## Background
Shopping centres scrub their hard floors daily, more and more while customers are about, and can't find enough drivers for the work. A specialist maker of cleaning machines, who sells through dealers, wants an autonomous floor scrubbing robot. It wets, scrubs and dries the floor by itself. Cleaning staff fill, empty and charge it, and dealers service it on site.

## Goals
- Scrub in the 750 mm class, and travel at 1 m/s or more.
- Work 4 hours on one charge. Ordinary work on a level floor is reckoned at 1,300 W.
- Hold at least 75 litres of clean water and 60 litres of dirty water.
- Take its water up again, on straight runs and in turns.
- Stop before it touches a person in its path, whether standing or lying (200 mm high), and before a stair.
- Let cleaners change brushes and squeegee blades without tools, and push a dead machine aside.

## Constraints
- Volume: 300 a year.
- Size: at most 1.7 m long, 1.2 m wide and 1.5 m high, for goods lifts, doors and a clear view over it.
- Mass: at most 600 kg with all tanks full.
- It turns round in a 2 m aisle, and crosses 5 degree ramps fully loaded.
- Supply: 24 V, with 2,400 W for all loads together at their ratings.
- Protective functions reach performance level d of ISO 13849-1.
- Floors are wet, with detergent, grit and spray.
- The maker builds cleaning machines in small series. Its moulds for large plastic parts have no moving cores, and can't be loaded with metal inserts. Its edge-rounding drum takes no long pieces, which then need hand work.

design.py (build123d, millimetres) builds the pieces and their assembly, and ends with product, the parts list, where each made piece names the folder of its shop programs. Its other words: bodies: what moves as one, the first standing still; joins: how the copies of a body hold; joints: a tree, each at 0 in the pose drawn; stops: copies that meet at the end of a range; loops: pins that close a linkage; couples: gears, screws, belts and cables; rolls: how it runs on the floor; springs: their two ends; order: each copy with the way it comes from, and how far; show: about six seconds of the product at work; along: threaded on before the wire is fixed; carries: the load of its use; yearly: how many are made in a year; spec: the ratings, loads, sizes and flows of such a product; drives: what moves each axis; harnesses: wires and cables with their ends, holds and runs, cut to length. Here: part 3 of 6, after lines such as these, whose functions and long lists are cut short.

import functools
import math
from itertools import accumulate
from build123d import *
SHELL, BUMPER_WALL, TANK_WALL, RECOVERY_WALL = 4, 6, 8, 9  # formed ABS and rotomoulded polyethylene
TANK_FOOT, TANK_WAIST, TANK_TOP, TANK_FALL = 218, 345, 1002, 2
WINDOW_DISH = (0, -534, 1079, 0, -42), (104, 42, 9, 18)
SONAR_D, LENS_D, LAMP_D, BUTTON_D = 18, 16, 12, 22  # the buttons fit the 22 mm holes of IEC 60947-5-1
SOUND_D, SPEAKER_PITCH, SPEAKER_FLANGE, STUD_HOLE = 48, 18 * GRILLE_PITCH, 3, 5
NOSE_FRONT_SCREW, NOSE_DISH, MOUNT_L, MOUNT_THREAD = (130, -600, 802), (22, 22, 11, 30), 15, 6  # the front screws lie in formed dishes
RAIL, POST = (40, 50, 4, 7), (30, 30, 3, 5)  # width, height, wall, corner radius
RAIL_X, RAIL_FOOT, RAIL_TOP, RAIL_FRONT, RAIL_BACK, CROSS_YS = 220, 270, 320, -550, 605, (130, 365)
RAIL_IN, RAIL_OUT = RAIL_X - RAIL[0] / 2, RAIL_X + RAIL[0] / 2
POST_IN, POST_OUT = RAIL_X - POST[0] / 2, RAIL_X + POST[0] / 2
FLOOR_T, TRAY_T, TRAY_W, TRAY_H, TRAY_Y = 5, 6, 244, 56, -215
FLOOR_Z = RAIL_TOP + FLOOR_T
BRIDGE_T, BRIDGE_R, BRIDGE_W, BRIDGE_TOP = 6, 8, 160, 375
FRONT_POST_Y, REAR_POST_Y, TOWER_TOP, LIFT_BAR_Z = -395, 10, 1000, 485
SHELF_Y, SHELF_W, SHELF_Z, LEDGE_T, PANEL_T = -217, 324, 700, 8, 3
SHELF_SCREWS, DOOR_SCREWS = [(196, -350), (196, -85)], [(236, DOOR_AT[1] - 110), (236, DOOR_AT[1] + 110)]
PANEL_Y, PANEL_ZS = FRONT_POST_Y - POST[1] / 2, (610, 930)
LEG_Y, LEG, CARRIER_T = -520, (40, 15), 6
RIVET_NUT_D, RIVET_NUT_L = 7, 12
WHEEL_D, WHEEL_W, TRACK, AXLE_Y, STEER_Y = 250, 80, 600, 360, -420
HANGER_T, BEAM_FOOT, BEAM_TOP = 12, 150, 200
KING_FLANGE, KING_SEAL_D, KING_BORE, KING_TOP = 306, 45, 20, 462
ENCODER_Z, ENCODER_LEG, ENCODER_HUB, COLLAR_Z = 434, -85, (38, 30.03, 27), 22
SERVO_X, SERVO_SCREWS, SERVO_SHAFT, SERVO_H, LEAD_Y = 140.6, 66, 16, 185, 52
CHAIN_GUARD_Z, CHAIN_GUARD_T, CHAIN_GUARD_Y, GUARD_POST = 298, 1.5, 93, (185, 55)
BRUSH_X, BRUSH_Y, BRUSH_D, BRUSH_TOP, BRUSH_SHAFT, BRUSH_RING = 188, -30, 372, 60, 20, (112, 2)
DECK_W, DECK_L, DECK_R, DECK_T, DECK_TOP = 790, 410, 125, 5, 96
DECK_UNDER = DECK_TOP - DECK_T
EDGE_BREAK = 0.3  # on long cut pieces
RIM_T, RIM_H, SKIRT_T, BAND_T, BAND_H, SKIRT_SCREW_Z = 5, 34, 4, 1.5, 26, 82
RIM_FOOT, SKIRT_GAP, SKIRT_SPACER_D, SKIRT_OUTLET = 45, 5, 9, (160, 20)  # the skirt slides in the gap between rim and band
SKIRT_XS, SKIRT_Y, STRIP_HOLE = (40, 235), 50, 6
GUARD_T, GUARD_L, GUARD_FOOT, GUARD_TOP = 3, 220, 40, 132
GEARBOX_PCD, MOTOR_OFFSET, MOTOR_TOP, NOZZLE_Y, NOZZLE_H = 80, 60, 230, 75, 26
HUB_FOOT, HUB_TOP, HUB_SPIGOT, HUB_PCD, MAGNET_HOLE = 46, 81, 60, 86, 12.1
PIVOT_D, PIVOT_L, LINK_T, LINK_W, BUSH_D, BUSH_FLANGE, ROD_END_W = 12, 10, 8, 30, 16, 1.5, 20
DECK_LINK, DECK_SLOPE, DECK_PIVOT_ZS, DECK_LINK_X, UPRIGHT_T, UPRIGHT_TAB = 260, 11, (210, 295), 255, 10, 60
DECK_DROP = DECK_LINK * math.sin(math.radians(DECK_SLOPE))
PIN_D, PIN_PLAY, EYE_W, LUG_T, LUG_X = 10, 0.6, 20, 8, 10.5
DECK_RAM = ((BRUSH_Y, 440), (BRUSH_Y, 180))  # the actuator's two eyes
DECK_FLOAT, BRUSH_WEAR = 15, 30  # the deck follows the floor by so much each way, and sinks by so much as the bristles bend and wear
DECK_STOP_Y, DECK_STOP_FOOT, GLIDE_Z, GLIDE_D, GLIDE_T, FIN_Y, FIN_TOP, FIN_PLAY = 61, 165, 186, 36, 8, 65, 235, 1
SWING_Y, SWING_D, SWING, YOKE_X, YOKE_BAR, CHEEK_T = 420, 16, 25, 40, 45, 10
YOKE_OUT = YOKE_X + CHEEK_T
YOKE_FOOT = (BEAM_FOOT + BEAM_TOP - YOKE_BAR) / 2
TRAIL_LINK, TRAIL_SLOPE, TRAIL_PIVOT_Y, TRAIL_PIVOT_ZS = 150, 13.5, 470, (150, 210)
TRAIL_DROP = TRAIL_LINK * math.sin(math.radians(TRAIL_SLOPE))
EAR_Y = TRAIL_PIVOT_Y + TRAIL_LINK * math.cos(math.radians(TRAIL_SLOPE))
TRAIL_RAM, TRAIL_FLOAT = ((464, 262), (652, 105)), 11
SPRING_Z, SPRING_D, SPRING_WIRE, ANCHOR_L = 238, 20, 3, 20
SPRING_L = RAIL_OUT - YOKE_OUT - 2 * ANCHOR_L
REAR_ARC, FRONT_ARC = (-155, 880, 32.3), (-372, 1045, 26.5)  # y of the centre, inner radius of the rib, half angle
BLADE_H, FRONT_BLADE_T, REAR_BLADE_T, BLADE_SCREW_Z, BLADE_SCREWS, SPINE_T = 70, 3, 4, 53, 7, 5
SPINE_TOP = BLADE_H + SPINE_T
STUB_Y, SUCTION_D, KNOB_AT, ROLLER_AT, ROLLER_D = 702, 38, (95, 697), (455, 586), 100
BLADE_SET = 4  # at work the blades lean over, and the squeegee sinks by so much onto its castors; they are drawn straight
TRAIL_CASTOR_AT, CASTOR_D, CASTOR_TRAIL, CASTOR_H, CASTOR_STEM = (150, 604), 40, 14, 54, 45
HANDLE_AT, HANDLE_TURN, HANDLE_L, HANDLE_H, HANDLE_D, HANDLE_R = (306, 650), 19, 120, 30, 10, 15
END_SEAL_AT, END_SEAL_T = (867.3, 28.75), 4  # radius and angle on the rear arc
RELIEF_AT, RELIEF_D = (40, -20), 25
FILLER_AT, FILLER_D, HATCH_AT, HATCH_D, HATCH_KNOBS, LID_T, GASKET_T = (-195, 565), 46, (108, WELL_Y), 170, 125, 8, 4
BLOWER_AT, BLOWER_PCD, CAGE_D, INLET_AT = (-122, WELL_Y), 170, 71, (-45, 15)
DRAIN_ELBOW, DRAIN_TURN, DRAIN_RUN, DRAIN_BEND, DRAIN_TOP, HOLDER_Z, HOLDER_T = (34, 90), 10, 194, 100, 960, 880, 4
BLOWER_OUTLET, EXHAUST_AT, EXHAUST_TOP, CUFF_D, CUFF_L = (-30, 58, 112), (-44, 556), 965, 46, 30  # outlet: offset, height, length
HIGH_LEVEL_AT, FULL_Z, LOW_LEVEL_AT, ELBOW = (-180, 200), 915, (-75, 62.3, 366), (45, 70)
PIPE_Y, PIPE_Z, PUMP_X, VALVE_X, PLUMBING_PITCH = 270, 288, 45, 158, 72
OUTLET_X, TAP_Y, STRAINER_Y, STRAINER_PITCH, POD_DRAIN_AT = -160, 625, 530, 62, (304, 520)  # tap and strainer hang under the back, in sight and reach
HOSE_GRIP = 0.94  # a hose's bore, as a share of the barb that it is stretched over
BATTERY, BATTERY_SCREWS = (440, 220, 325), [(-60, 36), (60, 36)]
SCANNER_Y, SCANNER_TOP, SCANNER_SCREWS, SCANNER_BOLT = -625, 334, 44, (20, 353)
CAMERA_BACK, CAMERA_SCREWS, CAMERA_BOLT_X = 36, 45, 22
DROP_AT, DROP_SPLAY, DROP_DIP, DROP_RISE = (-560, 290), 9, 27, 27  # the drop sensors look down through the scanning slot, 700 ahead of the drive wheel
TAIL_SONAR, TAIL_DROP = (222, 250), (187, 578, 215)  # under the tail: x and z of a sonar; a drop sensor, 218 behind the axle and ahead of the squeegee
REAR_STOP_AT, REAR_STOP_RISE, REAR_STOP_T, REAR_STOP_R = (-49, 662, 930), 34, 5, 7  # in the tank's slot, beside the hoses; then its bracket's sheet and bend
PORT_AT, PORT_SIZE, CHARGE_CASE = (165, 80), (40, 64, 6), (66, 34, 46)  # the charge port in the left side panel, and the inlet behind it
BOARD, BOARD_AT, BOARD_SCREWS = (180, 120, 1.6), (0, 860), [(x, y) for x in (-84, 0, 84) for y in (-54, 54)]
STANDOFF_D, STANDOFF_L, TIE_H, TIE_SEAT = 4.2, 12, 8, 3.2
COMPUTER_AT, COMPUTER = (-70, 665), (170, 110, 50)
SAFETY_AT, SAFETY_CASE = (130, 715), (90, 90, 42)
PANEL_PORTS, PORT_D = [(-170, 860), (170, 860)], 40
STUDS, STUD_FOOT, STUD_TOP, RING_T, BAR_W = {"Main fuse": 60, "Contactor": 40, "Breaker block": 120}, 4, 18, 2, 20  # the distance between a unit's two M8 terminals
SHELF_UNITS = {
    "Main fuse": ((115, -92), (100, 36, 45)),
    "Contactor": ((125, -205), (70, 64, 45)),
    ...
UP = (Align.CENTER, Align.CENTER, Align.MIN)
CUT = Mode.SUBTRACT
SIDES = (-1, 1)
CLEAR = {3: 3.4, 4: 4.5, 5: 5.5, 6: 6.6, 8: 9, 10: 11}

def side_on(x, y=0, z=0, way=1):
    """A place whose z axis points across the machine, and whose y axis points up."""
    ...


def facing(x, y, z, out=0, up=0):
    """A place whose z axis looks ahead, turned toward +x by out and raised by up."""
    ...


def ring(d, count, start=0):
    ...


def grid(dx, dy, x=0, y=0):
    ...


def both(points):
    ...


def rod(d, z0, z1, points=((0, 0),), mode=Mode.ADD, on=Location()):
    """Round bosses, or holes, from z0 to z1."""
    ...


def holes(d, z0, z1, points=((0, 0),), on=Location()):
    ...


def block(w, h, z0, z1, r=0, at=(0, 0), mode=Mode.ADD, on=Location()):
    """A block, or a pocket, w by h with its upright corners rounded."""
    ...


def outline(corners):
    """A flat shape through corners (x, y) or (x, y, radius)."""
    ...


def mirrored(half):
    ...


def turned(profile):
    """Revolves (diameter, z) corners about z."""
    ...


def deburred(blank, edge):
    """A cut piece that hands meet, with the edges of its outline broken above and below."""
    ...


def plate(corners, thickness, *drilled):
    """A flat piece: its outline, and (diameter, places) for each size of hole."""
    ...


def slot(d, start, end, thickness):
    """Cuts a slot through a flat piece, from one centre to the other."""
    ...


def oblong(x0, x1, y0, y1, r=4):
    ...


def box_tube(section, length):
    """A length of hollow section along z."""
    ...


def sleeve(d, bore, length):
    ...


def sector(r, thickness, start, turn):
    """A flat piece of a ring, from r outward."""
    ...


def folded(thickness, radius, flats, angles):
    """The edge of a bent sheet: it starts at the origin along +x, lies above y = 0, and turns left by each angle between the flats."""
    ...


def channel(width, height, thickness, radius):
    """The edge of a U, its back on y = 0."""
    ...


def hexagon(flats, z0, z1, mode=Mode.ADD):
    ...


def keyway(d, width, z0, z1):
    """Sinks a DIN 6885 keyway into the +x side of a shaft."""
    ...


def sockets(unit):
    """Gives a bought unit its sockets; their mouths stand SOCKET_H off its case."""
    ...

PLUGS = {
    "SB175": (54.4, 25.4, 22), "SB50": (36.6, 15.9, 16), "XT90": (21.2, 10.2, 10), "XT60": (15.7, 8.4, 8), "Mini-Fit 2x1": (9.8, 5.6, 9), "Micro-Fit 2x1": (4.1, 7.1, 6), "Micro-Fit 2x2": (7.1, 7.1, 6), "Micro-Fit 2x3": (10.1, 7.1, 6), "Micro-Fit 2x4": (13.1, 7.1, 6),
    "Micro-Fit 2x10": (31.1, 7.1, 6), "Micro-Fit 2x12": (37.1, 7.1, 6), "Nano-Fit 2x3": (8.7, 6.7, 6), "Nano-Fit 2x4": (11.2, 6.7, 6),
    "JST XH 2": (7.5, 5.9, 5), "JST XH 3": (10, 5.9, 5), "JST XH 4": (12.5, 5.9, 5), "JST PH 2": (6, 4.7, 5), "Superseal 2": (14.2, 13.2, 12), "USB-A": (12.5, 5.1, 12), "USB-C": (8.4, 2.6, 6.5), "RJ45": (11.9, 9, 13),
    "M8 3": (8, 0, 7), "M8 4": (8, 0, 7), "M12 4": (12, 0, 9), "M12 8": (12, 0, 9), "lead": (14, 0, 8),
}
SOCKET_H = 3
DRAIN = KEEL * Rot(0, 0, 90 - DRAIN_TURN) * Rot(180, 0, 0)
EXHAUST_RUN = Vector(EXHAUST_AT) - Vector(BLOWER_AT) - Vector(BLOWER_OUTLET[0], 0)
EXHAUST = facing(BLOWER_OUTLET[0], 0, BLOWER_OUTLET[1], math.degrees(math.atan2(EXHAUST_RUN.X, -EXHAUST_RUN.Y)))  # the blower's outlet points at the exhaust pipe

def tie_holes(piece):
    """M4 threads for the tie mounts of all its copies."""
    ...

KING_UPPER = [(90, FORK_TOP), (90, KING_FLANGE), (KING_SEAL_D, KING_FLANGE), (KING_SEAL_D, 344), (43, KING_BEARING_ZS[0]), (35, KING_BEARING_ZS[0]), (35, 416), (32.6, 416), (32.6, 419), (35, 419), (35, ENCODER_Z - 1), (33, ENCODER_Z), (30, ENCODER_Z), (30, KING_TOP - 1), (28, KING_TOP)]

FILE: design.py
def make_chain_guard():
    """One of two like halves that meet round the kingpin, under the chain; its lip closes the gap to the bridge."""
    with BuildPart() as part:
        edge = folded(CHAIN_GUARD_T, 2, (CHAIN_GUARD_Y - 2.5, RAIL_TOP - CHAIN_GUARD_Z - 2 * CHAIN_GUARD_T - 5, 6), (90, 90))
        extrude(Plane((0, 0.5, 0), (0, 1, 0), (1, 0, 0)) * edge, RAIL_IN - 2, both=True)
        holes(KING_UPPER[0][0] + 6, 0, CHAIN_GUARD_T)
        holes(CLEAR[6], 0, CHAIN_GUARD_T, both([GUARD_POST]))
    return part.part


def make_steering_servo():
    """Its flange has slots, to tension the chain."""
    with BuildPart() as part:
        block(84, 82, 0, 8, 6)
        with BuildSketch():
            with Locations(*grid(SERVO_SCREWS, SERVO_SCREWS)):
                SlotOverall(11, CLEAR[6])
        extrude(amount=8, mode=CUT)
        rod(60, -40, 60)
        block(60, 60, 60, SERVO_H, 8)
        sockets("Steering servo")
        holes(SERVO_SHAFT + 0.04, -40, 10)
    return part.part


def make_servo_shaft():
    with BuildPart() as part:
        rod(SERVO_SHAFT, 0, BRIDGE_TOP + 9.9 - KING_FLANGE)
        keyway(SERVO_SHAFT, 5, 3, 23)
    return part.part


def make_steering_encoder():
    high = ENCODER_Z - BRIDGE_TOP
    with BuildPart() as part:
        rod(66, high + 1, high + 17)
        block(46, 18, high + 8, high + 10, at=(ENCODER_LEG + 35, 0))
        block(2, 18, 0, high + 10, at=(ENCODER_LEG + 13, 0))
        block(24, 18, 0, 2, at=(ENCODER_LEG + 2, 0))
        holes(38.06, high, high + 18)
        holes(CLEAR[6], 0, 2, [(ENCODER_LEG, 0)])
        sockets("Steering encoder")
    return part.part


def make_encoder_hub():
    with BuildPart() as part:
        add(sleeve(*ENCODER_HUB))
        holes(4, 0, ENCODER_HUB[0], on=side_on(0, 0, COLLAR_Z, -1))
    return part.part


# ---- Brush deck
def make_deck_plate():
    """Two slots take the uprights' tabs, and place them for welding."""
    bolts = [(BRUSH_X + x, y) for x, y in ring(GEARBOX_PCD, 4, 45)]
    with BuildPart() as part:
        add(plate(oblong(-DECK_W / 2, DECK_W / 2, -DECK_L / 2, DECK_L / 2, DECK_R), DECK_T, (50.5, both([(BRUSH_X, 0)])), (CLEAR[8], both(bolts)), (12.5, both([(BRUSH_X, NOZZLE_Y)]))))
        for s in SIDES:
            block(UPRIGHT_T + 0.3, UPRIGHT_TAB + 0.3, 0, DECK_T, at=(s * (DECK_LINK_X - UPRIGHT_T / 2), 0), mode=CUT)
    return part.part


def skirt_screws(out, z):
    """Places round the right half of the deck, so far outside its edge: four at the front and back, then two at the side."""
    return [*(facing(x, s * (DECK_L / 2 + out), z, 90 + s * 90) for s in SIDES for x in SKIRT_XS), *(side_on(DECK_W / 2 + out, s * SKIRT_Y, z) for s in SIDES)]


def deck_strip(out, thickness, z0, z1, hole):
    """A strip rolled round one half of the deck, its outer face so far outside the deck's edge."""
    with BuildPart() as part:
        edge = channel(DECK_L + 2 * out, DECK_W / 2 + out - 1, thickness, DECK_R + out - thickness)
        extrude(Pos(DECK_W / 2 + out, 0, z0) * Rot(0, 0, 90) * edge, z1 - z0, dir=(0, 0, 1))
        for place in skirt_screws(out, SKIRT_SCREW_Z):
            holes(hole, -thickness, 0, on=place)
    return part.part


def make_deck_rim(edge=EDGE_BREAK):
    return deburred(deck_strip(0, RIM_T, RIM_FOOT, DECK_UNDER, 5), edge)


def make_deck_skirt():
    """The front half. It hangs on spacers by upright slots, and stays on the floor by its own weight while the deck sinks."""
    with BuildPart() as part:
        edge = channel(DECK_W + 2 * SKIRT_T, DECK_L / 2 + SKIRT_T - 1, SKIRT_T, DECK_R)
        extrude(Pos(0, -DECK_L / 2 - SKIRT_T, 2) * edge, DECK_TOP - 2, dir=(0, 0, 1))
        places = [Rot(0, 0, turn) * place for turn in (0, 180) for place in skirt_screws(0, SKIRT_SCREW_Z - BRUSH_WEAR / 2)]
        with BuildSketch(*(Plane(place) for place in places if place.position.Y < 0)):
            SlotOverall(BRUSH_WEAR + SKIRT_SPACER_D, SKIRT_SPACER_D + 2, rotation=90)
        extrude(amount=SKIRT_T, mode=CUT)
    return part.part


def make_rear_skirt():
    """Its notch lets the dirty water out to the squeegee."""
    w, h = SKIRT_OUTLET
    with BuildPart() as part:
        add(make_deck_skirt())
        block(w, 2 * h, 0, SKIRT_T, 10, mode=CUT, on=facing(0, -DECK_L / 2, 0))
    return part.part


def make_skirt_band(edge=EDGE_BREAK):
    return deburred(deck_strip(SKIRT_GAP + BAND_T, BAND_T, RIM_FOOT, DECK_TOP, STRIP_HOLE), edge)


def make_side_guard():
    """Its origin is between its two screws, on its inner face."""
    with BuildPart() as part:
        edge = folded(GUARD_T, 4, (GUARD_TOP - GUARD_FOOT - GUARD_T - 4, 34), (90,))
        extrude(Plane((0, GUARD_FOOT - SKIRT_SCREW_Z, GUARD_T), (0, 1, 0), (-1, 0, 0)) * edge, GUARD_L / 2, both=True)
        fillet(part.edges().filter_by(Axis.Z).group_by(Axis.Y)[0] + part.edges().filter_by(Axis.Y).group_by(Axis.Z)[0], 16)
        holes(STRIP_HOLE, 0, GUARD_T, grid(2 * SKIRT_Y, 0))
    return part.part


def make_deck_upright():
    low, high = (z - DECK_DROP - DECK_TOP for z in DECK_PIVOT_ZS)
    return plate(mirrored([(UPRIGHT_TAB / 2, -DECK_T), (UPRIGHT_TAB / 2, 0), (70, 0), (16, high + 20, 16)]), UPRIGHT_T, (10, [(0, low), (0, high)]))


def make_deck_fin():
    """After 1 of play its upright edge meets the glide of the frame's stop, so that a knock from the side passes the links by."""
    inner, outer = RAIL_OUT + GLIDE_T + FIN_PLAY, DECK_W / 2 - 10
    return plate([(inner, DECK_TOP), (outer, DECK_TOP), (outer, DECK_TOP + 14, 6), (inner + 64, DECK_TOP + 34, 30), (inner + 20, FIN_TOP, 8), (inner, FIN_TOP, 8)], UPRIGHT_T)


def make_deck_stop():
    with BuildPart() as part:
        add(box_tube(RAIL, RAIL_FOOT - DECK_STOP_FOOT))
        holes(8, 0, RAIL[0], on=side_on(0, 0, GLIDE_Z - DECK_STOP_FOOT))
    return part.part


def make_deck_glide():
    with BuildPart() as part:
        turned([(0, -12), (8, -12), (8, 0), (GLIDE_D, 0), (GLIDE_D, GLIDE_T, 3), (0, GLIDE_T)])
    return part.part


def make_deck_lug():
    """The pin lifts at the top of the slot. With the ram out it stands clear of both ends, and the deck lies on its brushes, new or worn, by its own weight."""
    foot = DECK_TOP - DECK_RAM[1][1]
    with BuildPart() as part:
        add(plate([(-60, foot), (60, foot), (9, 16, 14), (-9, 16, 14)], LUG_T))
        slot(PIN_D + 0.3, (0, 0), (0, -2 * DECK_FLOAT - BRUSH_WEAR), LUG_T)
    return part.part


def link(length):
    with BuildPart() as part:
        with BuildSketch():
            SlotCenterPoint((length / 2, 0), (0, 0), LINK_W)
        extrude(amount=LINK_T)
        holes(BUSH_D, 0, LINK_T, [(0, 0), (length, 0)])
    return part.part


def make_deck_link():
    return link(DECK_LINK)


def turnbuckle(length):
    """Two ball-jointed rod ends on a stud with a left and a right thread, locked by thin nuts. A pair sets the pitch of deck or squeegee."""
    with BuildPart() as part:
        rod(12, 20, length - 20, on=side_on(0))
        for x, sign in ((0, 1), (length, -1)):
            rod(32, -6, 6, [(x, 0)])
            rod(17, 0.1 - ROD_END_W / 2, ROD_END_W / 2 - 0.1, [(x, 0)])
            rod(17.5, 13, 50, on=side_on(x, way=sign))
            holes(PIVOT_D + 0.03, -ROD_END_W, ROD_END_W, [(x, 0)])
        for x, flats, long in ((50, 18, 6), (length / 2 - 7, 13, 14), (length - 56, 18, 6)):
            with BuildSketch(Plane.YZ.offset(x)):
                RegularPolygon(flats / 2, 6, major_radius=False)
            extrude(amount=long)
    return part.part


BUSH_OUTSIDE = [(22, 0), (22, BUSH_FLANGE), (BUSH_D + 0.05, BUSH_FLANGE), (BUSH_D + 0.05, BUSH_FLANGE + LINK_T - 0.5), (BUSH_D - 0.55, BUSH_FLANGE + LINK_T)]
BUSH_BORE = PIVOT_D + 0.15  # pressing in closes it by 0.04; the play that is left lets deck and squeegee roll by 1.5 degrees with the floor


def make_link_bush():
    with BuildPart() as part:
        turned([(BUSH_BORE, 0), *BUSH_OUTSIDE, (BUSH_BORE, BUSH_OUTSIDE[-1][1])])
    return part.part


CLIPS = {PIN_D: (8, 16, 1.0), SWING_D: (12, 23, 1.3)}  # DIN 6799: groove, outside, thickness


def pin_outside(d, grip):
    groove, _, wide = CLIPS[d]
    return [(d + 5, -3), (d + 5, 0), (d, 0), (d, grip), (groove, grip), (groove, grip + wide + 0.05), (d, grip + wide + 0.05), (d, grip + 4), (d - 2, grip + 5)]


def clevis_pin(d, grip):
    with BuildPart() as part:
        turned([(0, -3), *pin_outside(d, grip), (0, grip + 5)])
    return part.part


def e_clip(d):
    groove, outside, thick = CLIPS[d]
    with BuildPart() as part:
        add(sleeve(outside, groove, thick))
        block(outside, 0.84 * groove, 0, thick, at=(outside / 2, 0), mode=CUT)
    return part.part


LIFT_GRIP, TRAIL_GRIP, SWING_GRIP = 2 * (LUG_X + LUG_T) + PIN_PLAY, 2 * YOKE_OUT + PIN_PLAY, BEAM_TOP - BEAM_FOOT + 2 * LUG_T + PIN_PLAY


def make_lift_pin():
    return clevis_pin(PIN_D, LIFT_GRIP)


def make_actuator():
    """Its eye is at the origin, along z; its ram leaves along +x."""
    with BuildPart() as part:
        rod(24, -EYE_W / 2, EYE_W / 2)
        block(20, 24, -EYE_W / 2, EYE_W / 2, at=(10, 0))
        block(84, 42, 18, 50, 16, (22, 0), on=side_on(0))
        rod(34, 50, 185, on=side_on(0))
        rod(38, 50, 135, [(43, 0)], on=side_on(0))
        holes(20.1, 40, 185, on=side_on(0))
        sockets("Actuator")
        holes(PIN_D + 0.1, -EYE_W, EYE_W)
    return part.part


def make_ram():
    with BuildPart() as part:
        rod(20, -164, 12, on=side_on(0))
        holes(PIN_D + 0.1, -EYE_W, EYE_W)
    return part.part


def make_brush_motor():
    with BuildPart() as part:
        block(MOTOR_OFFSET + 108, 112, 0, 58, 46, (2 + MOTOR_OFFSET / 2, 0))
        rod(50, -4, 0)
        rod(108, 58, MOTOR_TOP - 24, [(MOTOR_OFFSET, 0)])
        rod(100, MOTOR_TOP - 24, MOTOR_TOP, [(MOTOR_OFFSET, 0)])
        fillet(part.edges().group_by(Axis.Z)[-1], 8)
        block(40, 34, MOTOR_TOP, MOTOR_TOP + 26, 6, (MOTOR_OFFSET, 0))
        holes(26.04, -4, 45)
        sockets("Brush motor")
        holes(8, 0, 16, ring(GEARBOX_PCD, 4, 45))
    return part.part


SHAFT_FOOT = HUB_FOOT + 0.5


def make_brush_shaft():
    with BuildPart() as part:
        rod(BRUSH_SHAFT - 0.02, SHAFT_FOOT, HUB_TOP)
        rod(26, HUB_TOP, DECK_TOP + 44.9)
        keyway(BRUSH_SHAFT, 6, 52, 77)
        holes(8, SHAFT_FOOT, SHAFT_FOOT + 19)
    return part.part


HUB_LOWER = [(HUB_SPIGOT - 6, HUB_FOOT), (HUB_SPIGOT, HUB_FOOT + 5), (HUB_SPIGOT, BRUSH_TOP), (108, BRUSH_TOP)]
HUB_UPPER = [(108, BRUSH_TOP + 10), (50, BRUSH_TOP + 10), (50, HUB_TOP - 1), (48, HUB_TOP)]


def make_brush_hub():
    """Three pins drive the brush, and three magnets hold it up."""
    with BuildPart() as part:
        turned([(BRUSH_SHAFT, HUB_FOOT), *HUB_LOWER, *HUB_UPPER, (BRUSH_SHAFT, HUB_TOP)])
        block(6, 6, HUB_FOOT, HUB_TOP, at=(BRUSH_SHAFT / 2 - 0.2, 0), mode=CUT)
        holes(8, BRUSH_TOP, HUB_TOP, ring(HUB_PCD, 3))
        holes(MAGNET_HOLE, BRUSH_TOP, BRUSH_TOP + 10, ring(HUB_PCD - 2, 3, 60))
    return part.part


def make_brush():
    """Its back has a trough that leads the solution to the bristles, and a steel ring for the magnets."""
    with BuildPart() as part:
        turned([(BRUSH_RING[0], BRUSH_TOP), (BRUSH_RING[0], BRUSH_TOP - BRUSH_RING[1]), (HUB_SPIGOT + 0.4, BRUSH_TOP - BRUSH_RING[1]), (HUB_SPIGOT + 0.4, 40), (180, 40), (170, 0), (BRUSH_D, 0), (344, 40), (350, 40), (350, BRUSH_TOP, 6), (176, BRUSH_TOP), (168, 50), (132, 50), (124, BRUSH_TOP)])
        holes(12, 40, 50, ring(2 * NOZZLE_Y, 6))
        holes(8.4, 40, BRUSH_TOP, ring(HUB_PCD, 3))
        with PolarLocations(140, 36):
            Box(120, 4, 39, align=UP, mode=CUT)
    return part.part


def make_brush_ring():
    with BuildPart() as part:
        add(sleeve(BRUSH_RING[0], HUB_SPIGOT + 0.4, BRUSH_RING[1]))
        holes(8.4, 0, BRUSH_RING[1], ring(HUB_PCD, 3))
    return part.part


def make_nozzle():
    """A bulkhead elbow, with its barb to the back."""
    with BuildPart() as part:
        hexagon(19, 0, 8)
        rod(12, -22, NOZZLE_H + 8)
        rod(8, -NOZZLE_H, 0, on=facing(0, 0, NOZZLE_H))
        rod(9, 3 - NOZZLE_H, 7 - NOZZLE_H, on=facing(0, 0, NOZZLE_H))
        holes(6, -22, NOZZLE_H + 4)
        holes(5, -NOZZLE_H, 0, on=facing(0, 0, NOZZLE_H))
    return part.part


# ---- Squeegee
def make_yoke_block():
    with BuildPart() as part:
        block(2 * YOKE_X, YOKE_BAR, 0, YOKE_BAR)
        holes(SWING_D + 6, 0, YOKE_BAR)
    return part.part


SWING_FLANGE = YOKE_FOOT - BEAM_FOOT - 0.5
SWING_BUSH = [(32, 0), (32, SWING_FLANGE), (SWING_D + 6.06, SWING_FLANGE), (SWING_D + 6.06, 17), (SWING_D + 5.26, 18)]


def make_swing_bush():
    with BuildPart() as part:
        turned([(SWING_D + 0.1, 0), *SWING_BUSH, (SWING_D + 0.1, SWING_BUSH[-1][1])])
    return part.part


def make_swing_pin():
    return clevis_pin(SWING_D, SWING_GRIP)


def make_yoke_cheek():
    """Its origin is in the lower link's pivot. The actuator's pin lies in a slot, so that the squeegee follows the floor, also onto a ramp; its nose ends the swing at the axle beam."""
    z, swing = TRAIL_PIVOT_ZS[0], math.radians(SWING)
    ahead = (SWING_Y - AXLE_Y - RAIL[0] / 2 - YOKE_OUT * math.sin(swing)) / math.cos(swing)
    nose, low, high = SWING_Y - TRAIL_PIVOT_Y - ahead, YOKE_FOOT - z + 6, YOKE_FOOT + YOKE_BAR - z - 6
    eye, far_eye = (Vector(at) - Vector(TRAIL_PIVOT_Y, z) for at in TRAIL_RAM)
    corners = [(nose, low, 4), (-24, low, 8), (-20, -20, 14), (20, -20, 14), (20, eye.Y + 30, 14), (-40, eye.Y + 30, 14), (-24, high, 12), (nose, high, 4)]
    with BuildPart() as part:
        add(plate(corners, CHEEK_T, (10, [(0, k - z) for k in TRAIL_PIVOT_ZS]), (6, [(0, SPRING_Z - z)])))
        slot(PIN_D + 0.3, eye, eye + (eye - far_eye).normalized() * 2 * TRAIL_FLOAT, CHEEK_T)
    return part.part


def make_squeegee_link():
    return link(TRAIL_LINK)


def make_squeegee_pin():
    return clevis_pin(PIN_D, TRAIL_GRIP)


def make_pin_spacer():
    return sleeve(14, 11, YOKE_X - EYE_W / 2 - 0.8)


def make_spring_anchor():
    with BuildPart() as part:
        rod(6, -10, ANCHOR_L - 4)
        hexagon(10, 0, 5)
        rod(SPRING_D - 2 * SPRING_WIRE, -1.5, 1.5, on=side_on(0, 0, ANCHOR_L))
        holes(5, -4, 4, on=side_on(0, 0, ANCHOR_L))
    return part.part


def make_centring_spring():
    return sleeve(SPRING_D, SPRING_D - 2 * SPRING_WIRE, SPRING_L)


def make_carrier_plate(edge=EDGE_BREAK):
    """The slots open to the back, so that the squeegee slides out once its knobs are loosened."""
    with BuildPart() as part:
        add(plate(mirrored([(175, 586, 14), (175, 642, 14), (124, 716, 8)]), CARRIER_T, (CLEAR[10], both([TRAIL_CASTOR_AT]))))
        with BuildSketch():
            for (x, y), wide in [*((at, CLEAR[8]) for at in both([KNOB_AT])), ((0, STUB_Y), SUCTION_D + 14)]:
                SlotCenterPoint((x, y + 20), (x, y), wide)
        extrude(amount=CARRIER_T, mode=CUT)
    return deburred(part.part, edge)


def make_castor_stem():
    """Its origin is level with the foot of its wheel. Two nuts set it higher or lower in the carrier, and with it the lean of the blades."""
    with BuildPart() as part:
        turned([(0, CASTOR_H - 12), (12, CASTOR_H - 12), (12, CASTOR_H - 10.1), (8, CASTOR_H - 10.1), (8, CASTOR_H - 7), (30, CASTOR_H - 7), (30, CASTOR_H - 4), (0, CASTOR_H - 4)])
        hexagon(16, CASTOR_H - 4, CASTOR_H)
        rod(10, CASTOR_H, CASTOR_H + CASTOR_STEM)
    return part.part


def make_swivel_fork():
    top = CASTOR_H - 7
    with BuildPart() as part:
        extrude(Plane.YZ * outline([(-16, top), (CASTOR_TRAIL - 6, CASTOR_D / 2 - 8, 6), (CASTOR_TRAIL + 9, CASTOR_D / 2 - 8, 6), (16, top)]), 16, both=True)
        block(28, 80, 0, top - 3, mode=CUT)
        rod(8, -18, 18, on=side_on(0, CASTOR_TRAIL, CASTOR_D / 2))
        holes(8.1, top - 3, top)
    return part.part

def make_squeegee_handle():
    with BuildPart() as part:
        with BuildLine(Plane.XZ):
            FilletPolyline(*mirrored([(HANDLE_L / 2, 0), (HANDLE_L / 2, HANDLE_H)]), radius=HANDLE_R)
        with BuildSketch(Plane((HANDLE_L / 2, 0, 0))):
            Circle(HANDLE_D / 2)
        sweep()
    return part.part


def make_carrier_ear():
    foot = SPINE_TOP + CARRIER_T
    low, high = (z - TRAIL_DROP - foot for z in TRAIL_PIVOT_ZS)
    eye = (TRAIL_RAM[1][0] - EAR_Y, TRAIL_RAM[1][1] - foot)
    return plate([(-14, 0), (eye[0] + 18, 0), (eye[0] + 18, eye[1] + 14, 14), (14, high + 18, 14), (-20, high + 18, 14)], CHEEK_T, (10, [(0, low), (0, high)]), (PIN_D + 0.3, [eye]))


def on_arc(arc, out, share):
    """The point so far outside a rib's inner face, at that share of its half length."""
    y, r, half = arc
    return ((r + out) * math.sin(math.radians(half * share)), y + (r + out) * math.cos(math.radians(half * share)))


def make_squeegee_spine(edge=EDGE_BREAK):
    with BuildPart() as part:
        with BuildSketch():
            with BuildLine():
                back = ThreePointArc(*(on_arc(REAR_ARC, RIM_T + REAR_BLADE_T, s) for s in (-1, 0, 1)))
                front = ThreePointArc(*(on_arc(FRONT_ARC, -FRONT_BLADE_T, s) for s in (-1, 0, 1)))
                Line(back @ 0, front @ 0)
                Line(back @ 1, front @ 1)
            make_face()
        extrude(amount=SPINE_T, dir=(0, 0, 1))
        holes(SUCTION_D - 3, 0, SPINE_T, [(0, STUB_Y)])
        holes(CLEAR[8], 0, SPINE_T, both([KNOB_AT]))
        holes(10.2, 0, SPINE_T, both([ROLLER_AT]))
    return deburred(part.part, edge)


def blade_screws(arc, out, way=1):
    """Places along a rib, about the middle of its arc; way -1 looks toward that middle."""
    _, r, half = arc
    return [Rot(0, 0, 0.94 * half * (2 * k / (BLADE_SCREWS - 1) - 1)) * facing(0, r + out, BLADE_SCREW_Z, 90 + 90 * way) for k in range(BLADE_SCREWS)]


def arc_strip(arc, out, thickness, z0, z1, hole):
    _, r, half = arc
    with BuildPart() as part:
        extrude(Pos(0, 0, z0) * sector(r + out, thickness, 90 - half, 2 * half), z1 - z0, dir=(0, 0, 1))
        for place in blade_screws(arc, out):
            holes(hole, -1, thickness + 1, on=place)
    return part.part


RIB_SIZES = (0, RIM_T, BLADE_H - RIM_H, BLADE_H, 5)
BAND_ZS = (BLADE_SCREW_Z - BAND_H / 2, BLADE_SCREW_Z + BAND_H / 2)
NOTCHES, NOTCH_W, NOTCH_H = (-19, -11, -4, 4, 11, 19), 8, 10


def make_front_rib():
    return arc_strip(FRONT_ARC, *RIB_SIZES)


def make_rear_rib():
    return arc_strip(REAR_ARC, *RIB_SIZES)


def make_front_blade():
    with BuildPart() as part:
        add(arc_strip(FRONT_ARC, -FRONT_BLADE_T, FRONT_BLADE_T, 0, BLADE_H, STRIP_HOLE))
        for angle in NOTCHES:
            block(NOTCH_W, 20, 0, NOTCH_H, at=(0, FRONT_ARC[1]), mode=CUT, on=Rot(0, 0, angle))
    return part.part


def make_rear_blade():
    return arc_strip(REAR_ARC, RIM_T, REAR_BLADE_T, 0, BLADE_H, STRIP_HOLE)


def make_front_band(edge=EDGE_BREAK):
    return deburred(arc_strip(FRONT_ARC, -FRONT_BLADE_T - BAND_T, BAND_T, *BAND_ZS, STRIP_HOLE), edge)


def make_rear_band(edge=EDGE_BREAK):
    return deburred(arc_strip(REAR_ARC, RIM_T + REAR_BLADE_T, BAND_T, *BAND_ZS, STRIP_HOLE), edge)


def make_end_seal():
    """It shuts the channel between the blades near each tip, so that the air comes in along the floor."""
    return plate(mirrored([(17, 2 * BLADE_SET), (17, BLADE_H - RIM_H), (13, BLADE_H - RIM_H), (13, BLADE_H)]), END_SEAL_T)


def make_suction_stub():
    return sleeve(SUCTION_D, SUCTION_D - 3, 55)


ROLLER_L = 30
ROLLER_OUTSIDE = [(30, 0), (30, 10), (ROLLER_D - 8, 10), (ROLLER_D, 14), (ROLLER_D, ROLLER_L - 4.4), (ROLLER_D - 8, ROLLER_L - 0.4)]


def make_tip_roller():
    with BuildPart() as part:
        turned([(PIVOT_D + 0.2, 0), *ROLLER_OUTSIDE, (PIVOT_D + 0.2, ROLLER_OUTSIDE[-1][1])])
    return part.part


# ---- Water and air
def make_hatch_lid():
    with BuildPart() as part:
        with BuildSketch() as plan:
            Circle(110)
            SlotCenterToCenter(2 * HATCH_KNOBS, 36, rotation=90)
            fillet([v for v in plan.vertices() if 100 < abs(v.Y) < 110], 10)
        extrude(amount=LID_T)
        holes(CLEAR[8], 0, LID_T, grid(0, 2 * HATCH_KNOBS))
        holes(SUCTION_D + 0.2, 0, LID_T, [INLET_AT])
        holes(RELIEF_D + 0.5, 0, LID_T, [RELIEF_AT])
    return part.part


GASKET_FREE, BLOWER_GASKET_FREE = 6, 10  # squeezed to 4 and 7


def make_hatch_gasket():
    return sleeve(218, 188, GASKET_FREE)


BASKET_OUTSIDE = [(0, -70), (100, -70, 6), (HATCH_D - 6, -14, 10), (HATCH_D - 4, 0, 1), (HATCH_D + 12, 0), (HATCH_D + 12, 2.4)]
BASKET_INSIDE = [(0, -68), (97.6, -68, 4), (HATCH_D - 10, -13.4, 8), (HATCH_D - 8, 2.4)]


def make_debris_basket():
    """It hangs wholly above the full tank's water. Its slots run up the cone, along the mould's pull."""
    with BuildPart() as part:
        turned([*BASKET_OUTSIDE, *BASKET_INSIDE[::-1]])
        with BuildSketch(Plane.XY.offset(BASKET_OUTSIDE[0][1])):
            with PolarLocations(48, 20):
                SlotOverall(58, 3.6)
        extrude(amount=60, taper=0.6, mode=CUT)
    return part.part


CAGE_FLANGE, CAGE_L, CAGE_ROD, CAGE_DRAIN, FLOAT_D, INTAKE_D, FILTER_T = 3, 110, 3, 20, 60, 40, 8
FLOAT_LOW = CAGE_FLANGE - CAGE_L + math.sqrt(FLOAT_D**2 - CAGE_DRAIN**2) / 2
FLOAT_HIGH = CAGE_FLANGE - math.sqrt(FLOAT_D**2 - INTAKE_D**2) / 2


def make_cage_flange():
    """It lies on the tank's top, where the blower presses the float's seat onto it."""
    return sleeve(88, 54, CAGE_FLANGE)


def make_cage_rod():
    with BuildPart() as part:
        rod(CAGE_ROD, 0, CAGE_L - CAGE_FLANGE)
    return part.part


def make_cage_floor():
    return sleeve(CAGE_D, CAGE_DRAIN, CAGE_FLANGE)


def make_intake_filter():
    """A sock that is stretched over the cage, and pulled off through the hatch for rinsing. It stops foam, spray and lint; its pores aren't drawn"""
    top, bore = -RECOVERY_WALL, CAGE_D - 1
    with BuildPart() as part:
        turned([(0, -CAGE_L - FILTER_T), (bore + 2 * FILTER_T, -CAGE_L - FILTER_T, FILTER_T), (bore + 2 * FILTER_T, top), (bore + 4, top), (bore, top - 4), (bore, -CAGE_L), (0, -CAGE_L)])
    return part.part


def make_relief_valve():
    """It lets air in when the hose or the basket is blocked. Its sprung disc isn't drawn"""
    with BuildPart() as part:
        turned([(20, -16), (RELIEF_D, -16), (RELIEF_D, 0), (40, 0), (40, 36, 5), (0, 36), (0, 8), (20, 8)])
        holes(8, 20, 36, ring(20, 6))
    return part.part


def make_float_ball():
    with BuildPart() as part:
        Sphere(FLOAT_D / 2)  # hollow, and drawn solid
    return part.part


def make_float_seat():
    return sleeve(84, INTAKE_D, GASKET_FREE)


def make_blower_gasket():
    return sleeve(128, 92, BLOWER_GASKET_FREE)


def make_blower():
    foot = CAGE_FLANGE + GASKET_T
    with BuildPart() as part:
        turned([(0, foot), (145, foot, 8), (145, 85, 12), (104, 85), (104, 160, 10), (0, 160)])
        for k in range(3):
            block(34, 20, foot, 14, 4, (BLOWER_PCD / 2 - 7, 0), on=Rot(0, 0, 60 + 120 * k))
        rod(18, 0, foot, ring(BLOWER_PCD, 3, 60))
        rod(SUCTION_D, 0, BLOWER_OUTLET[2], on=EXHAUST)
        holes(SUCTION_D - 4, 0, BLOWER_OUTLET[2], on=EXHAUST)
        holes(130, 38, 78)
        holes(INTAKE_D, foot, 40)
        sockets("Blower")
        holes(CLEAR[6], 0, 14, ring(BLOWER_PCD, 3, 60))
    return part.part


def make_exhaust_pipe():
    """It leads the blower's damp air out under the floor, away from the electrics."""
    return sleeve(SUCTION_D, SUCTION_D - 3, EXHAUST_TOP - FLOOR_Z)


def make_exhaust_hose():
    """From the blower's outlet along z, then down onto the exhaust pipe."""
    start, drop = BLOWER_OUTLET[2] - CUFF_L + 4, TANK_TOP + BLOWER_OUTLET[1] - EXHAUST_TOP + CUFF_L
    with BuildPart() as part:
        with BuildLine(Plane.YZ):
            FilletPolyline((0, start), (0, EXHAUST_RUN.length), (-drop, EXHAUST_RUN.length), radius=50)
        with BuildSketch(Plane.XY.offset(start)):
            Circle(CUFF_D / 2)
            Circle(SUCTION_D * HOSE_GRIP / 2, mode=CUT)
        sweep()
    return part.part


def elbow(d, bore, rise, reach, flange, spigot):
    """A hose elbow with a flange on z = 0; its barb points along +x."""
    with BuildPart() as part:
        with BuildLine(Plane.XZ):
            FilletPolyline((0, -spigot), (0, rise), (reach, rise), radius=0.6 * d)
        with BuildSketch(Plane.XY.offset(-spigot)):
            Circle(d / 2)
            Circle(bore / 2, mode=CUT)
        sweep()
        add(sleeve(flange, d - 1, 4))
    return part.part


def make_tank_tap():
    drop = FLOOR_Z - PIPE_Z
    with BuildPart() as part:
        rod(20, -TANK_WALL, drop + 12)
        rod(36, 0, 4)
        rod(12, 0, 32, on=side_on(0, 0, drop))
        block(34, 6, drop + 12, drop + 24, 2)
        holes(9, -TANK_WALL, drop + 5)
        holes(8, 0, 32, on=side_on(0, 0, drop))
    return part.part


PIPE_DROP, OUTLET_PITCH, OUTLET_L = RAIL_TOP - PIPE_Z, 20, 38


def inline_unit(length, through=True, pitch=PLUMBING_PITCH):
    """A body that hangs under the floor by two screws, with a hose barb at its inlet and, if it runs through, at its outlet."""
    block(24, pitch + 14, -6, 0, 6)
    block(length, 44, -PIPE_DROP - 16, -6, 5)
    end = length / 2 + (16 if through else -5)
    rod(12, -length / 2 - 16, end, on=side_on(0, 0, -PIPE_DROP))
    holes(8, -length, end, on=side_on(0, 0, -PIPE_DROP))
    holes(CLEAR[4], -6, 0, grid(0, pitch))


def make_strainer():
    with BuildPart() as part:
        inline_unit(44, pitch=STRAINER_PITCH)
        turned([(0, -115), (38, -115, 8), (42, -58), (48, -58), (48, -PIPE_DROP - 16), (0, -PIPE_DROP - 16)])
    return part.part


PUMP_HOSE_ENDS = [facing(OUTLET_X, STRAINER_Y - 24, PIPE_Z), side_on(PUMP_X - 37, PIPE_Y, PIPE_Z, -1)]


def make_pump_hose():
    """From the strainer to the pump; it dips under the cross member."""
    start, end = (place.position for place in PUMP_HOSE_ENDS)
    low = RAIL_FOOT - 26
    with BuildPart() as part:
        with BuildLine():
            FilletPolyline(start, start - (0, 40, 0), (OUTLET_X, start.Y - 100, low), (OUTLET_X, PIPE_Y, low), (end.X - 100, PIPE_Y, low), end - (40, 0, 0), end, radius=50)
        with BuildSketch(Plane(PUMP_HOSE_ENDS[0])):
            Circle(9)
            Circle(6 * HOSE_GRIP, mode=CUT)
        sweep()
    return part.part


def make_pump():
    with BuildPart() as part:
        inline_unit(70)
        rod(48, -125, -PIPE_DROP - 16)
        sockets("Pump")
    return part.part


def make_solenoid_valve():
    with BuildPart() as part:
        inline_unit(40, through=False)
        rod(8, 20, OUTLET_L, both([(OUTLET_PITCH / 2, -PIPE_DROP)]), on=facing(0, 0, 0))
        rod(9, OUTLET_L - 7, OUTLET_L - 3, both([(OUTLET_PITCH / 2, -PIPE_DROP)]), on=facing(0, 0, 0))
        holes(5, 0, OUTLET_L, both([(OUTLET_PITCH / 2, -PIPE_DROP)]), facing(0, 0, 0))
        block(30, 34, -90, -PIPE_DROP - 16, 4)
        sockets("Solenoid valve")
    return part.part


DRAIN_CUFF, DRAIN_RISER = (DRAIN * side_on(run, 0, DRAIN_ELBOW[0]) for run in (DRAIN_ELBOW[1] - CUFF_L, DRAIN_RUN))


def make_drain_hose():
    """It leaves the keel level and is stowed upright; out of its holder it reaches the floor. Its cap is drawn in one with it, and its corrugations plain"""
    x, y, _ = DRAIN_RISER.position
    with BuildPart() as part:
        with BuildLine():
            FilletPolyline(DRAIN_CUFF.position, DRAIN_RISER.position, (x, y, DRAIN_TOP - 15), radius=DRAIN_BEND)
        with BuildSketch(Plane(DRAIN_CUFF)):
            Circle(CUFF_D / 2)
            Circle(SUCTION_D * HOSE_GRIP / 2, mode=CUT)
        sweep()
        rod(54, DRAIN_TOP - 30, DRAIN_TOP, [(x, y)])
        fillet(part.edges().group_by(Axis.Z)[-1], 4)
    return part.part


def make_hose_holder():
    """Its origin is on the exhaust pipe's axis. The drain hose is pushed into its jaw from behind."""
    x, y, _ = DRAIN_RISER.position - Vector(EXHAUST_AT)
    with BuildPart() as part:
        with BuildSketch() as plan:
            add(outline([(0, -12), (x + 12, -12, 24), (x + 12, y), (x - 12, y), (x - 12, 12, 12), (0, 12)]))
            Circle(SUCTION_D / 2, mode=CUT)
            with Locations(Location((x, y), -DRAIN_TURN)):
                Circle(CUFF_D / 2 + 8)
                Circle(CUFF_D / 2, mode=CUT)
                Rectangle(SUCTION_D, CUFF_D, align=(Align.CENTER, Align.MIN), mode=CUT)
            fillet([v for v in plan.vertices() if v.Y > y], 2)
        extrude(amount=HOLDER_T)
    return part.part


def make_pod_drain():
    """It empties the pod behind a wheel. Its cap is drawn in one with it"""
    with BuildPart() as part:
        turned([(14, -TANK_WALL), (20, -TANK_WALL), (20, 0), (34, 0), (34, 3), (26, 3), (26, 13, 2), (0, 13), (0, 10), (14, 10)])
    return part.part


def switch_head(wall):
    return [(8, -wall - 7), (20, -wall - 7), (20, -wall - 5), (12, -wall - 5), (12, 4), (20, 4), (20, 9), (12, 9), (12, 14), (0, 14)]


def make_level_switch():
    """It hangs from the recovery tank's top; its float slides on the stem."""
    middle = FULL_Z - TANK_TOP
    with BuildPart() as part:
        turned([(0, middle - 17), (20, middle - 17), (20, middle + 17), (8, middle + 17), *switch_head(RECOVERY_WALL)])
        sockets("Level switch")
    return part.part


def make_side_switch():
    """It lies level in the solution tank's wall; its float drops on a hinge when the water leaves it. Both are drawn in one"""
    with BuildPart() as part:
        turned([(0, -85), (17, -85, 4), (17, -42), (8, -42), *switch_head(TANK_WALL)])
        block(14, 12, -38, -24, 2)
        rod(3, -8.5, 8.5, on=side_on(0, 0, -32))
        sockets("Level switch")
    return part.part


# ---- Electrics
def make_battery():
    w, d, h = BATTERY
    with BuildPart() as part:
        block(w, d, 0, h, 8)
        fillet(part.edges().group_by(Axis.Z)[-1], 4)
        for s in SIDES:
            block(110, 30, -20, 0, 8, mode=CUT, on=side_on(s * w / 2, 0, h - 50, s))
        rod(22, -TRAY_W / 2 + TRAY_T, 0, BATTERY_SCREWS, on=facing(0, 0, -TRAY_T))
        holes(8, -TRAY_W / 2, 20 - TRAY_W / 2, BATTERY_SCREWS, facing(0, 0, -TRAY_T))
        sockets("Battery")
    return part.part


UNIT_SCREWS = [at for middle, (w, _, _) in SHELF_UNITS.values() for at in grid(w + 16, 0, *middle)]


def shelf_unit(name, fins=0, buttons=0, case=None):
    """A cased unit with a mounting ear at each end."""
    w, d, h = case or SHELF_UNITS[name][1]
    with BuildPart() as part:
        block(w + 30, min(d, 40), 0, 4, 5)
        block(w, d, 0, h, 5)
        holes(CLEAR[5], 0, 4, grid(w + 16, 0))
        if name in STUDS:
            rod(16, h, h + STUD_FOOT, grid(STUDS[name], 0))
            rod(8, h + STUD_FOOT, h + STUD_TOP, grid(STUDS[name], 0))
        if fins:
            with Locations((-8, 0, h)), GridLocations(12, 0, fins, 1):
                Box(6, d, 10, mode=CUT)
        if buttons:
            rod(9, h, h + 8, [(13 * k - 18, 24) for k in range(buttons)])
        sockets(name)
    return part.part


def make_bus_bar():
    """It is coated, but for its ends."""
    pitch = SHELF_UNITS["Main fuse"][0][1] - SHELF_UNITS["Contactor"][0][1]
    with BuildPart() as part:
        with BuildSketch():
            SlotCenterToCenter(pitch, BAR_W)
        extrude(amount=RING_T)
        holes(CLEAR[8], 0, RING_T, grid(pitch, 0))
    return part.part


def make_terminal_boot():
    """It is pushed onto the stud's end, and covers nut and lug; cable or bar leave along +x."""
    with BuildPart() as part:
        rod(BAR_W + 6, -STUD_FOOT, 17)
        block(26, BAR_W + 6, -STUD_FOOT, 17, at=(13, 0))
        fillet(part.edges().group_by(Axis.Z)[-1], 2)
        holes(BAR_W + 2, -STUD_FOOT, 9)
        block(26, BAR_W + 2, -STUD_FOOT, 9, at=(13, 0), mode=CUT)
        block(20, 16, 0, 14, at=(16, 0), mode=CUT)
        holes(7.6, 0, STUD_TOP - STUD_FOOT)
    return part.part


def make_power_shelf():
    with BuildPart() as part:
        extrude(Plane((0, SHELF_Y, PANEL_T), (0, 1, 0), (-1, 0, 0)) * channel(SHELF_W, 24, PANEL_T, 4), RAIL_X - 38, both=True)
        block(2 * RAIL_X - 20, 296, 0, PANEL_T, 6, (0, SHELF_Y))
        holes(CLEAR[6], 0, PANEL_T, both(SHELF_SCREWS))
        holes(RIVET_NUT_D, 0, PANEL_T, UNIT_SCREWS)
        tie_holes("Power shelf")
    return part.part


BOARD_POSTS = [(BOARD_AT[0] + x, BOARD_AT[1] + y) for x, y in BOARD_SCREWS]
COMPUTER_SCREWS, SAFETY_SCREWS, INLET_SCREWS = grid(COMPUTER[0] + 16, 70, *COMPUTER_AT), grid(SAFETY_CASE[0] + 16, 0, *SAFETY_AT), grid(CHARGE_CASE[0] + 16, 0)
PANEL_SCREWS = both([(RAIL_X, z) for z in PANEL_ZS])


def make_control_panel():
    with BuildPart() as part:
        add(plate(oblong(2 - POST_OUT, POST_OUT - 2, PANEL_ZS[0] - 15, PANEL_ZS[1] + 15, 8), PANEL_T, (CLEAR[5], PANEL_SCREWS), (CLEAR[6], both([NOSE_FRONT_SCREW[::2]])), (STANDOFF_D, BOARD_POSTS),
                  (RIVET_NUT_D, COMPUTER_SCREWS + SAFETY_SCREWS), (PORT_D, PANEL_PORTS)))
        tie_holes("Control panel")
    return part.part


def make_grommet():
    with BuildPart() as part:
        turned([(PORT_D - 6, -3, 1), (PORT_D + 8, -3, 1), (PORT_D + 8, 0), (PORT_D, 0), (PORT_D, PANEL_T), (PORT_D + 3, PANEL_T), (PORT_D - 1, PANEL_T + 3), (PORT_D - 6, PANEL_T + 3, 1)])
    return part.part


def make_control_board():
    w, h, t = BOARD
    return plate(oblong(-w / 2, w / 2, -h / 2, h / 2, 3), t, (3.2, BOARD_SCREWS))


def make_computer():
    w, h, d = COMPUTER
    with BuildPart() as part:
        block(w + 30, h - 20, 0, 3, 4)
        block(w, h, 0, d, 4)
        holes(CLEAR[5], 0, 3, grid(w + 16, 70))
        with Locations((0, 0, d)), GridLocations(12, 0, 13, 1):
            Box(7, h, 20, mode=CUT)
        sockets("Computer")
    return part.part


def make_scanner_bracket():
    """Its origin is on the scanner's top."""
    back = STEER_Y - BRIDGE_W / 2 - SCANNER_Y
    with BuildPart() as part:
        extrude(Plane((0, -32, 0), (0, 1, 0), (1, 0, 0)) * folded(PANEL_T, 4, (32 + back - 7, 22), (90,)), 34, both=True)
        holes(CLEAR[4], 0, PANEL_T, grid(SCANNER_SCREWS, SCANNER_SCREWS))
        holes(CLEAR[6], 0, PANEL_T, both([SCANNER_BOLT]), facing(0, back, -SCANNER_TOP))
    return part.part


def make_scanner():
    """It hangs head down, so that its beam runs in the slot over the bumper."""
    with BuildPart() as part:
        block(60, 60, -50, 0, 8)
        turned([(0, -86), (46, -86, 4), (56, -50), (0, -50)])
        holes(4, -8, 0, grid(SCANNER_SCREWS, SCANNER_SCREWS))
        sockets("Scanner")
    return part.part


def angle_bracket(leg, flange, width, angle=90, thickness=PANEL_T, radius=4):
    """A bent strip with its corner on the y axis: the leg lies on z = 0 toward -x, and the flange rises by angle."""
    setback = (thickness + radius) * math.tan(math.radians(angle / 2))
    extrude(Pos(-leg, 0) * Plane.XZ.location * folded(thickness, radius, (leg - setback, flange - setback), (angle,)), width / 2, both=True)


DROP_SEAT = Rot(0, 90 - DROP_SPLAY, 0) * Pos(-DROP_RISE, 0)


def make_drop_bracket():
    """It is welded to the rail's outer face."""
    with BuildPart() as part:
        angle_bracket(46, DROP_RISE + 16, 30, 90 + DROP_SPLAY)
        holes(SONAR_D + 0.5, -PANEL_T - 1, 1, on=DROP_SEAT)
    return part.part


def tail_bracket(side):
    """It shuts the rail's end, and carries a sonar that looks back and a drop sensor that looks down. Its origin is under the rail's end, in its lower face."""
    x, y, z = TAIL_DROP
    top, reach, inner, half = RAIL_TOP - 3 - z, RAIL_BACK + PANEL_T - y + 15, x - 15 - RAIL_X, RAIL[0] / 2 - 2
    with BuildPart() as part:
        angle_bracket(reach, top, -2 * inner)
        web = [(half, 0), (half, top, 4), (-half, top, 4), (-half, 46, 10), (inner, 16, 6), (inner, 0)]
        extrude(Plane.YZ * outline([(-side * u, *rest) for u, *rest in web]), reach, both=True, mode=Mode.INTERSECT)
        holes(SONAR_D + 0.5, 0, PANEL_T, [(15 - reach, side * (RAIL_X - x))])
        holes(SONAR_D + 0.5, -PANEL_T, 0, on=side_on(0, side * (RAIL_X - TAIL_SONAR[0]), TAIL_SONAR[1] - z))
    return part.part


def make_right_tail_bracket():
    return tail_bracket(-1)


def make_left_tail_bracket():
    return tail_bracket(1)


def make_stop_bracket():
    """It sits on the exhaust pipe with its full width, and reaches past the suction hose to the rear stop button. Its origin is under that button's seat."""
    reach, aside, half = REAR_STOP_AT[1] - EXHAUST_AT[1], REAR_STOP_AT[0] - EXHAUST_AT[0], 17
    with BuildPart() as part:
        angle_bracket(reach - 6, REAR_STOP_RISE + half + 1, 2 * half, thickness=REAR_STOP_T, radius=REAR_STOP_R)
        fillet(part.edges().filter_by(Axis.X).group_by(Axis.Z)[-1], 8)
        extrude(outline([(-86, -half), (-70, aside, 15), (-42, aside, 15), (-22, -half)]), REAR_STOP_T, mode=CUT)
        holes(SUCTION_D, 0, REAR_STOP_T, [(-reach, aside)])
        holes(BUTTON_D + 0.5, -REAR_STOP_T, 0, on=side_on(0, 0, REAR_STOP_RISE))
    return part.part


def make_inlet_bracket():
    """It holds the charge inlet off the rear post, behind the port in the side panel."""
    rise = CHARGE_INLET.position.Y - INLET_BRACKET.position.Y
    with BuildPart() as part:
        angle_bracket(70, rise + CHARGE_CASE[1] / 2, CHARGE_CASE[0] + 34)
        holes(5, -PANEL_T, 0, INLET_SCREWS, side_on(0, 0, rise))
    return part.part


def make_inlet_cap():
    """It is pushed over the inlet's mouth, and its brim covers the port in the side panel. Its tether isn't drawn"""
    (w, h, _), (across, along, r) = PLUGS["SB50"], PORT_SIZE
    with BuildPart() as part:
        block(w + 8, h + 8, -SOCKET_H, 7, 3)
        block(along + 10, across + 10, 7, 10, r + 5)
        block(w + 1.4, h + 1.4, -SOCKET_H, 0, mode=CUT)
    return part.part


CAMERA = facing(*WINDOW_DISH[0]) * Pos(0, 0, -CAMERA_BACK)


def make_camera_bracket():
    """Its origin is on the tower's front bar."""
    face = Pos(0, -FRONT_POST_Y, -TOWER_TOP) * CAMERA
    angle = 90 + WINDOW_DISH[0][4]
    slope, setback = face.position.Z / math.sin(math.radians(angle)), (PANEL_T + 4) * math.tan(math.radians(angle / 2))
    knee = -face.position.Y - slope * math.cos(math.radians(angle))
    with BuildPart() as part:
        extrude(Plane((0, 13, 0), (0, -1, 0), (-1, 0, 0)) * folded(PANEL_T, 4, (13 + knee - setback, slope + 12 - setback), (angle,)), 33, both=True)
        holes(CLEAR[5], 0, PANEL_T, grid(2 * CAMERA_BOLT_X, 0))
        holes(CLEAR[3], -PANEL_T - 1, 1, grid(CAMERA_SCREWS, 0), face)
    return part.part


def make_depth_camera():
    with BuildPart() as part:
        block(90, 25, 0, 25, 10)
        holes(3, 0, 6, grid(CAMERA_SCREWS, 0))
        holes(9, 24, 25, [(x, 0) for x in (-32, -18, 10, 32)])
        sockets("Depth camera")
    return part.part


def panel_unit(unit, d, length, head, high, eye=0):
    """A round unit with a threaded barrel, its head on z = 0."""
    with BuildPart() as part:
        turned([(0, -length), (d, -length), (d, 0), (head - (head - d) / 3, 0), (head, 0.5), (head, high, high / 2), (0, high)])
        if eye:
            holes(eye, high - 1, high)
        sockets(unit)
    return part.part


def panel_nut(d):
    with BuildPart() as part:
        hexagon(d + 5, -4, 0)
        holes(d, -4, 0)
    return part.part


def stop_button(unit):
    with BuildPart() as part:
        turned([(0, -42), (BUTTON_D, -42), (BUTTON_D, 0), (30, 0), (30, 14), (22, 16), (22, 26), (40, 28), (40, 42, 8), (0, 43)])
        sockets(unit)
    return part.part


def make_key_switch():
    with BuildPart() as part:
        add(panel_unit("Key switch", BUTTON_D, 40, 36, 12))
        block(3, 22, 12, 26, 1)
    return part.part


def make_speaker():
    with BuildPart() as part:
        block(SPEAKER_PITCH + 10, SPEAKER_PITCH + 10, 0, SPEAKER_FLANGE, 5)
        holes(64, 0, SPEAKER_FLANGE)
        holes(CLEAR[3], 0, SPEAKER_FLANGE, grid(SPEAKER_PITCH, SPEAKER_PITCH))
        turned([(0, 10), (24, 10), (62, 0), (68, 0), (68, SPEAKER_FLANGE), (44, 16), (44, 30), (0, 30)])
        sockets("Speaker")
    return part.part
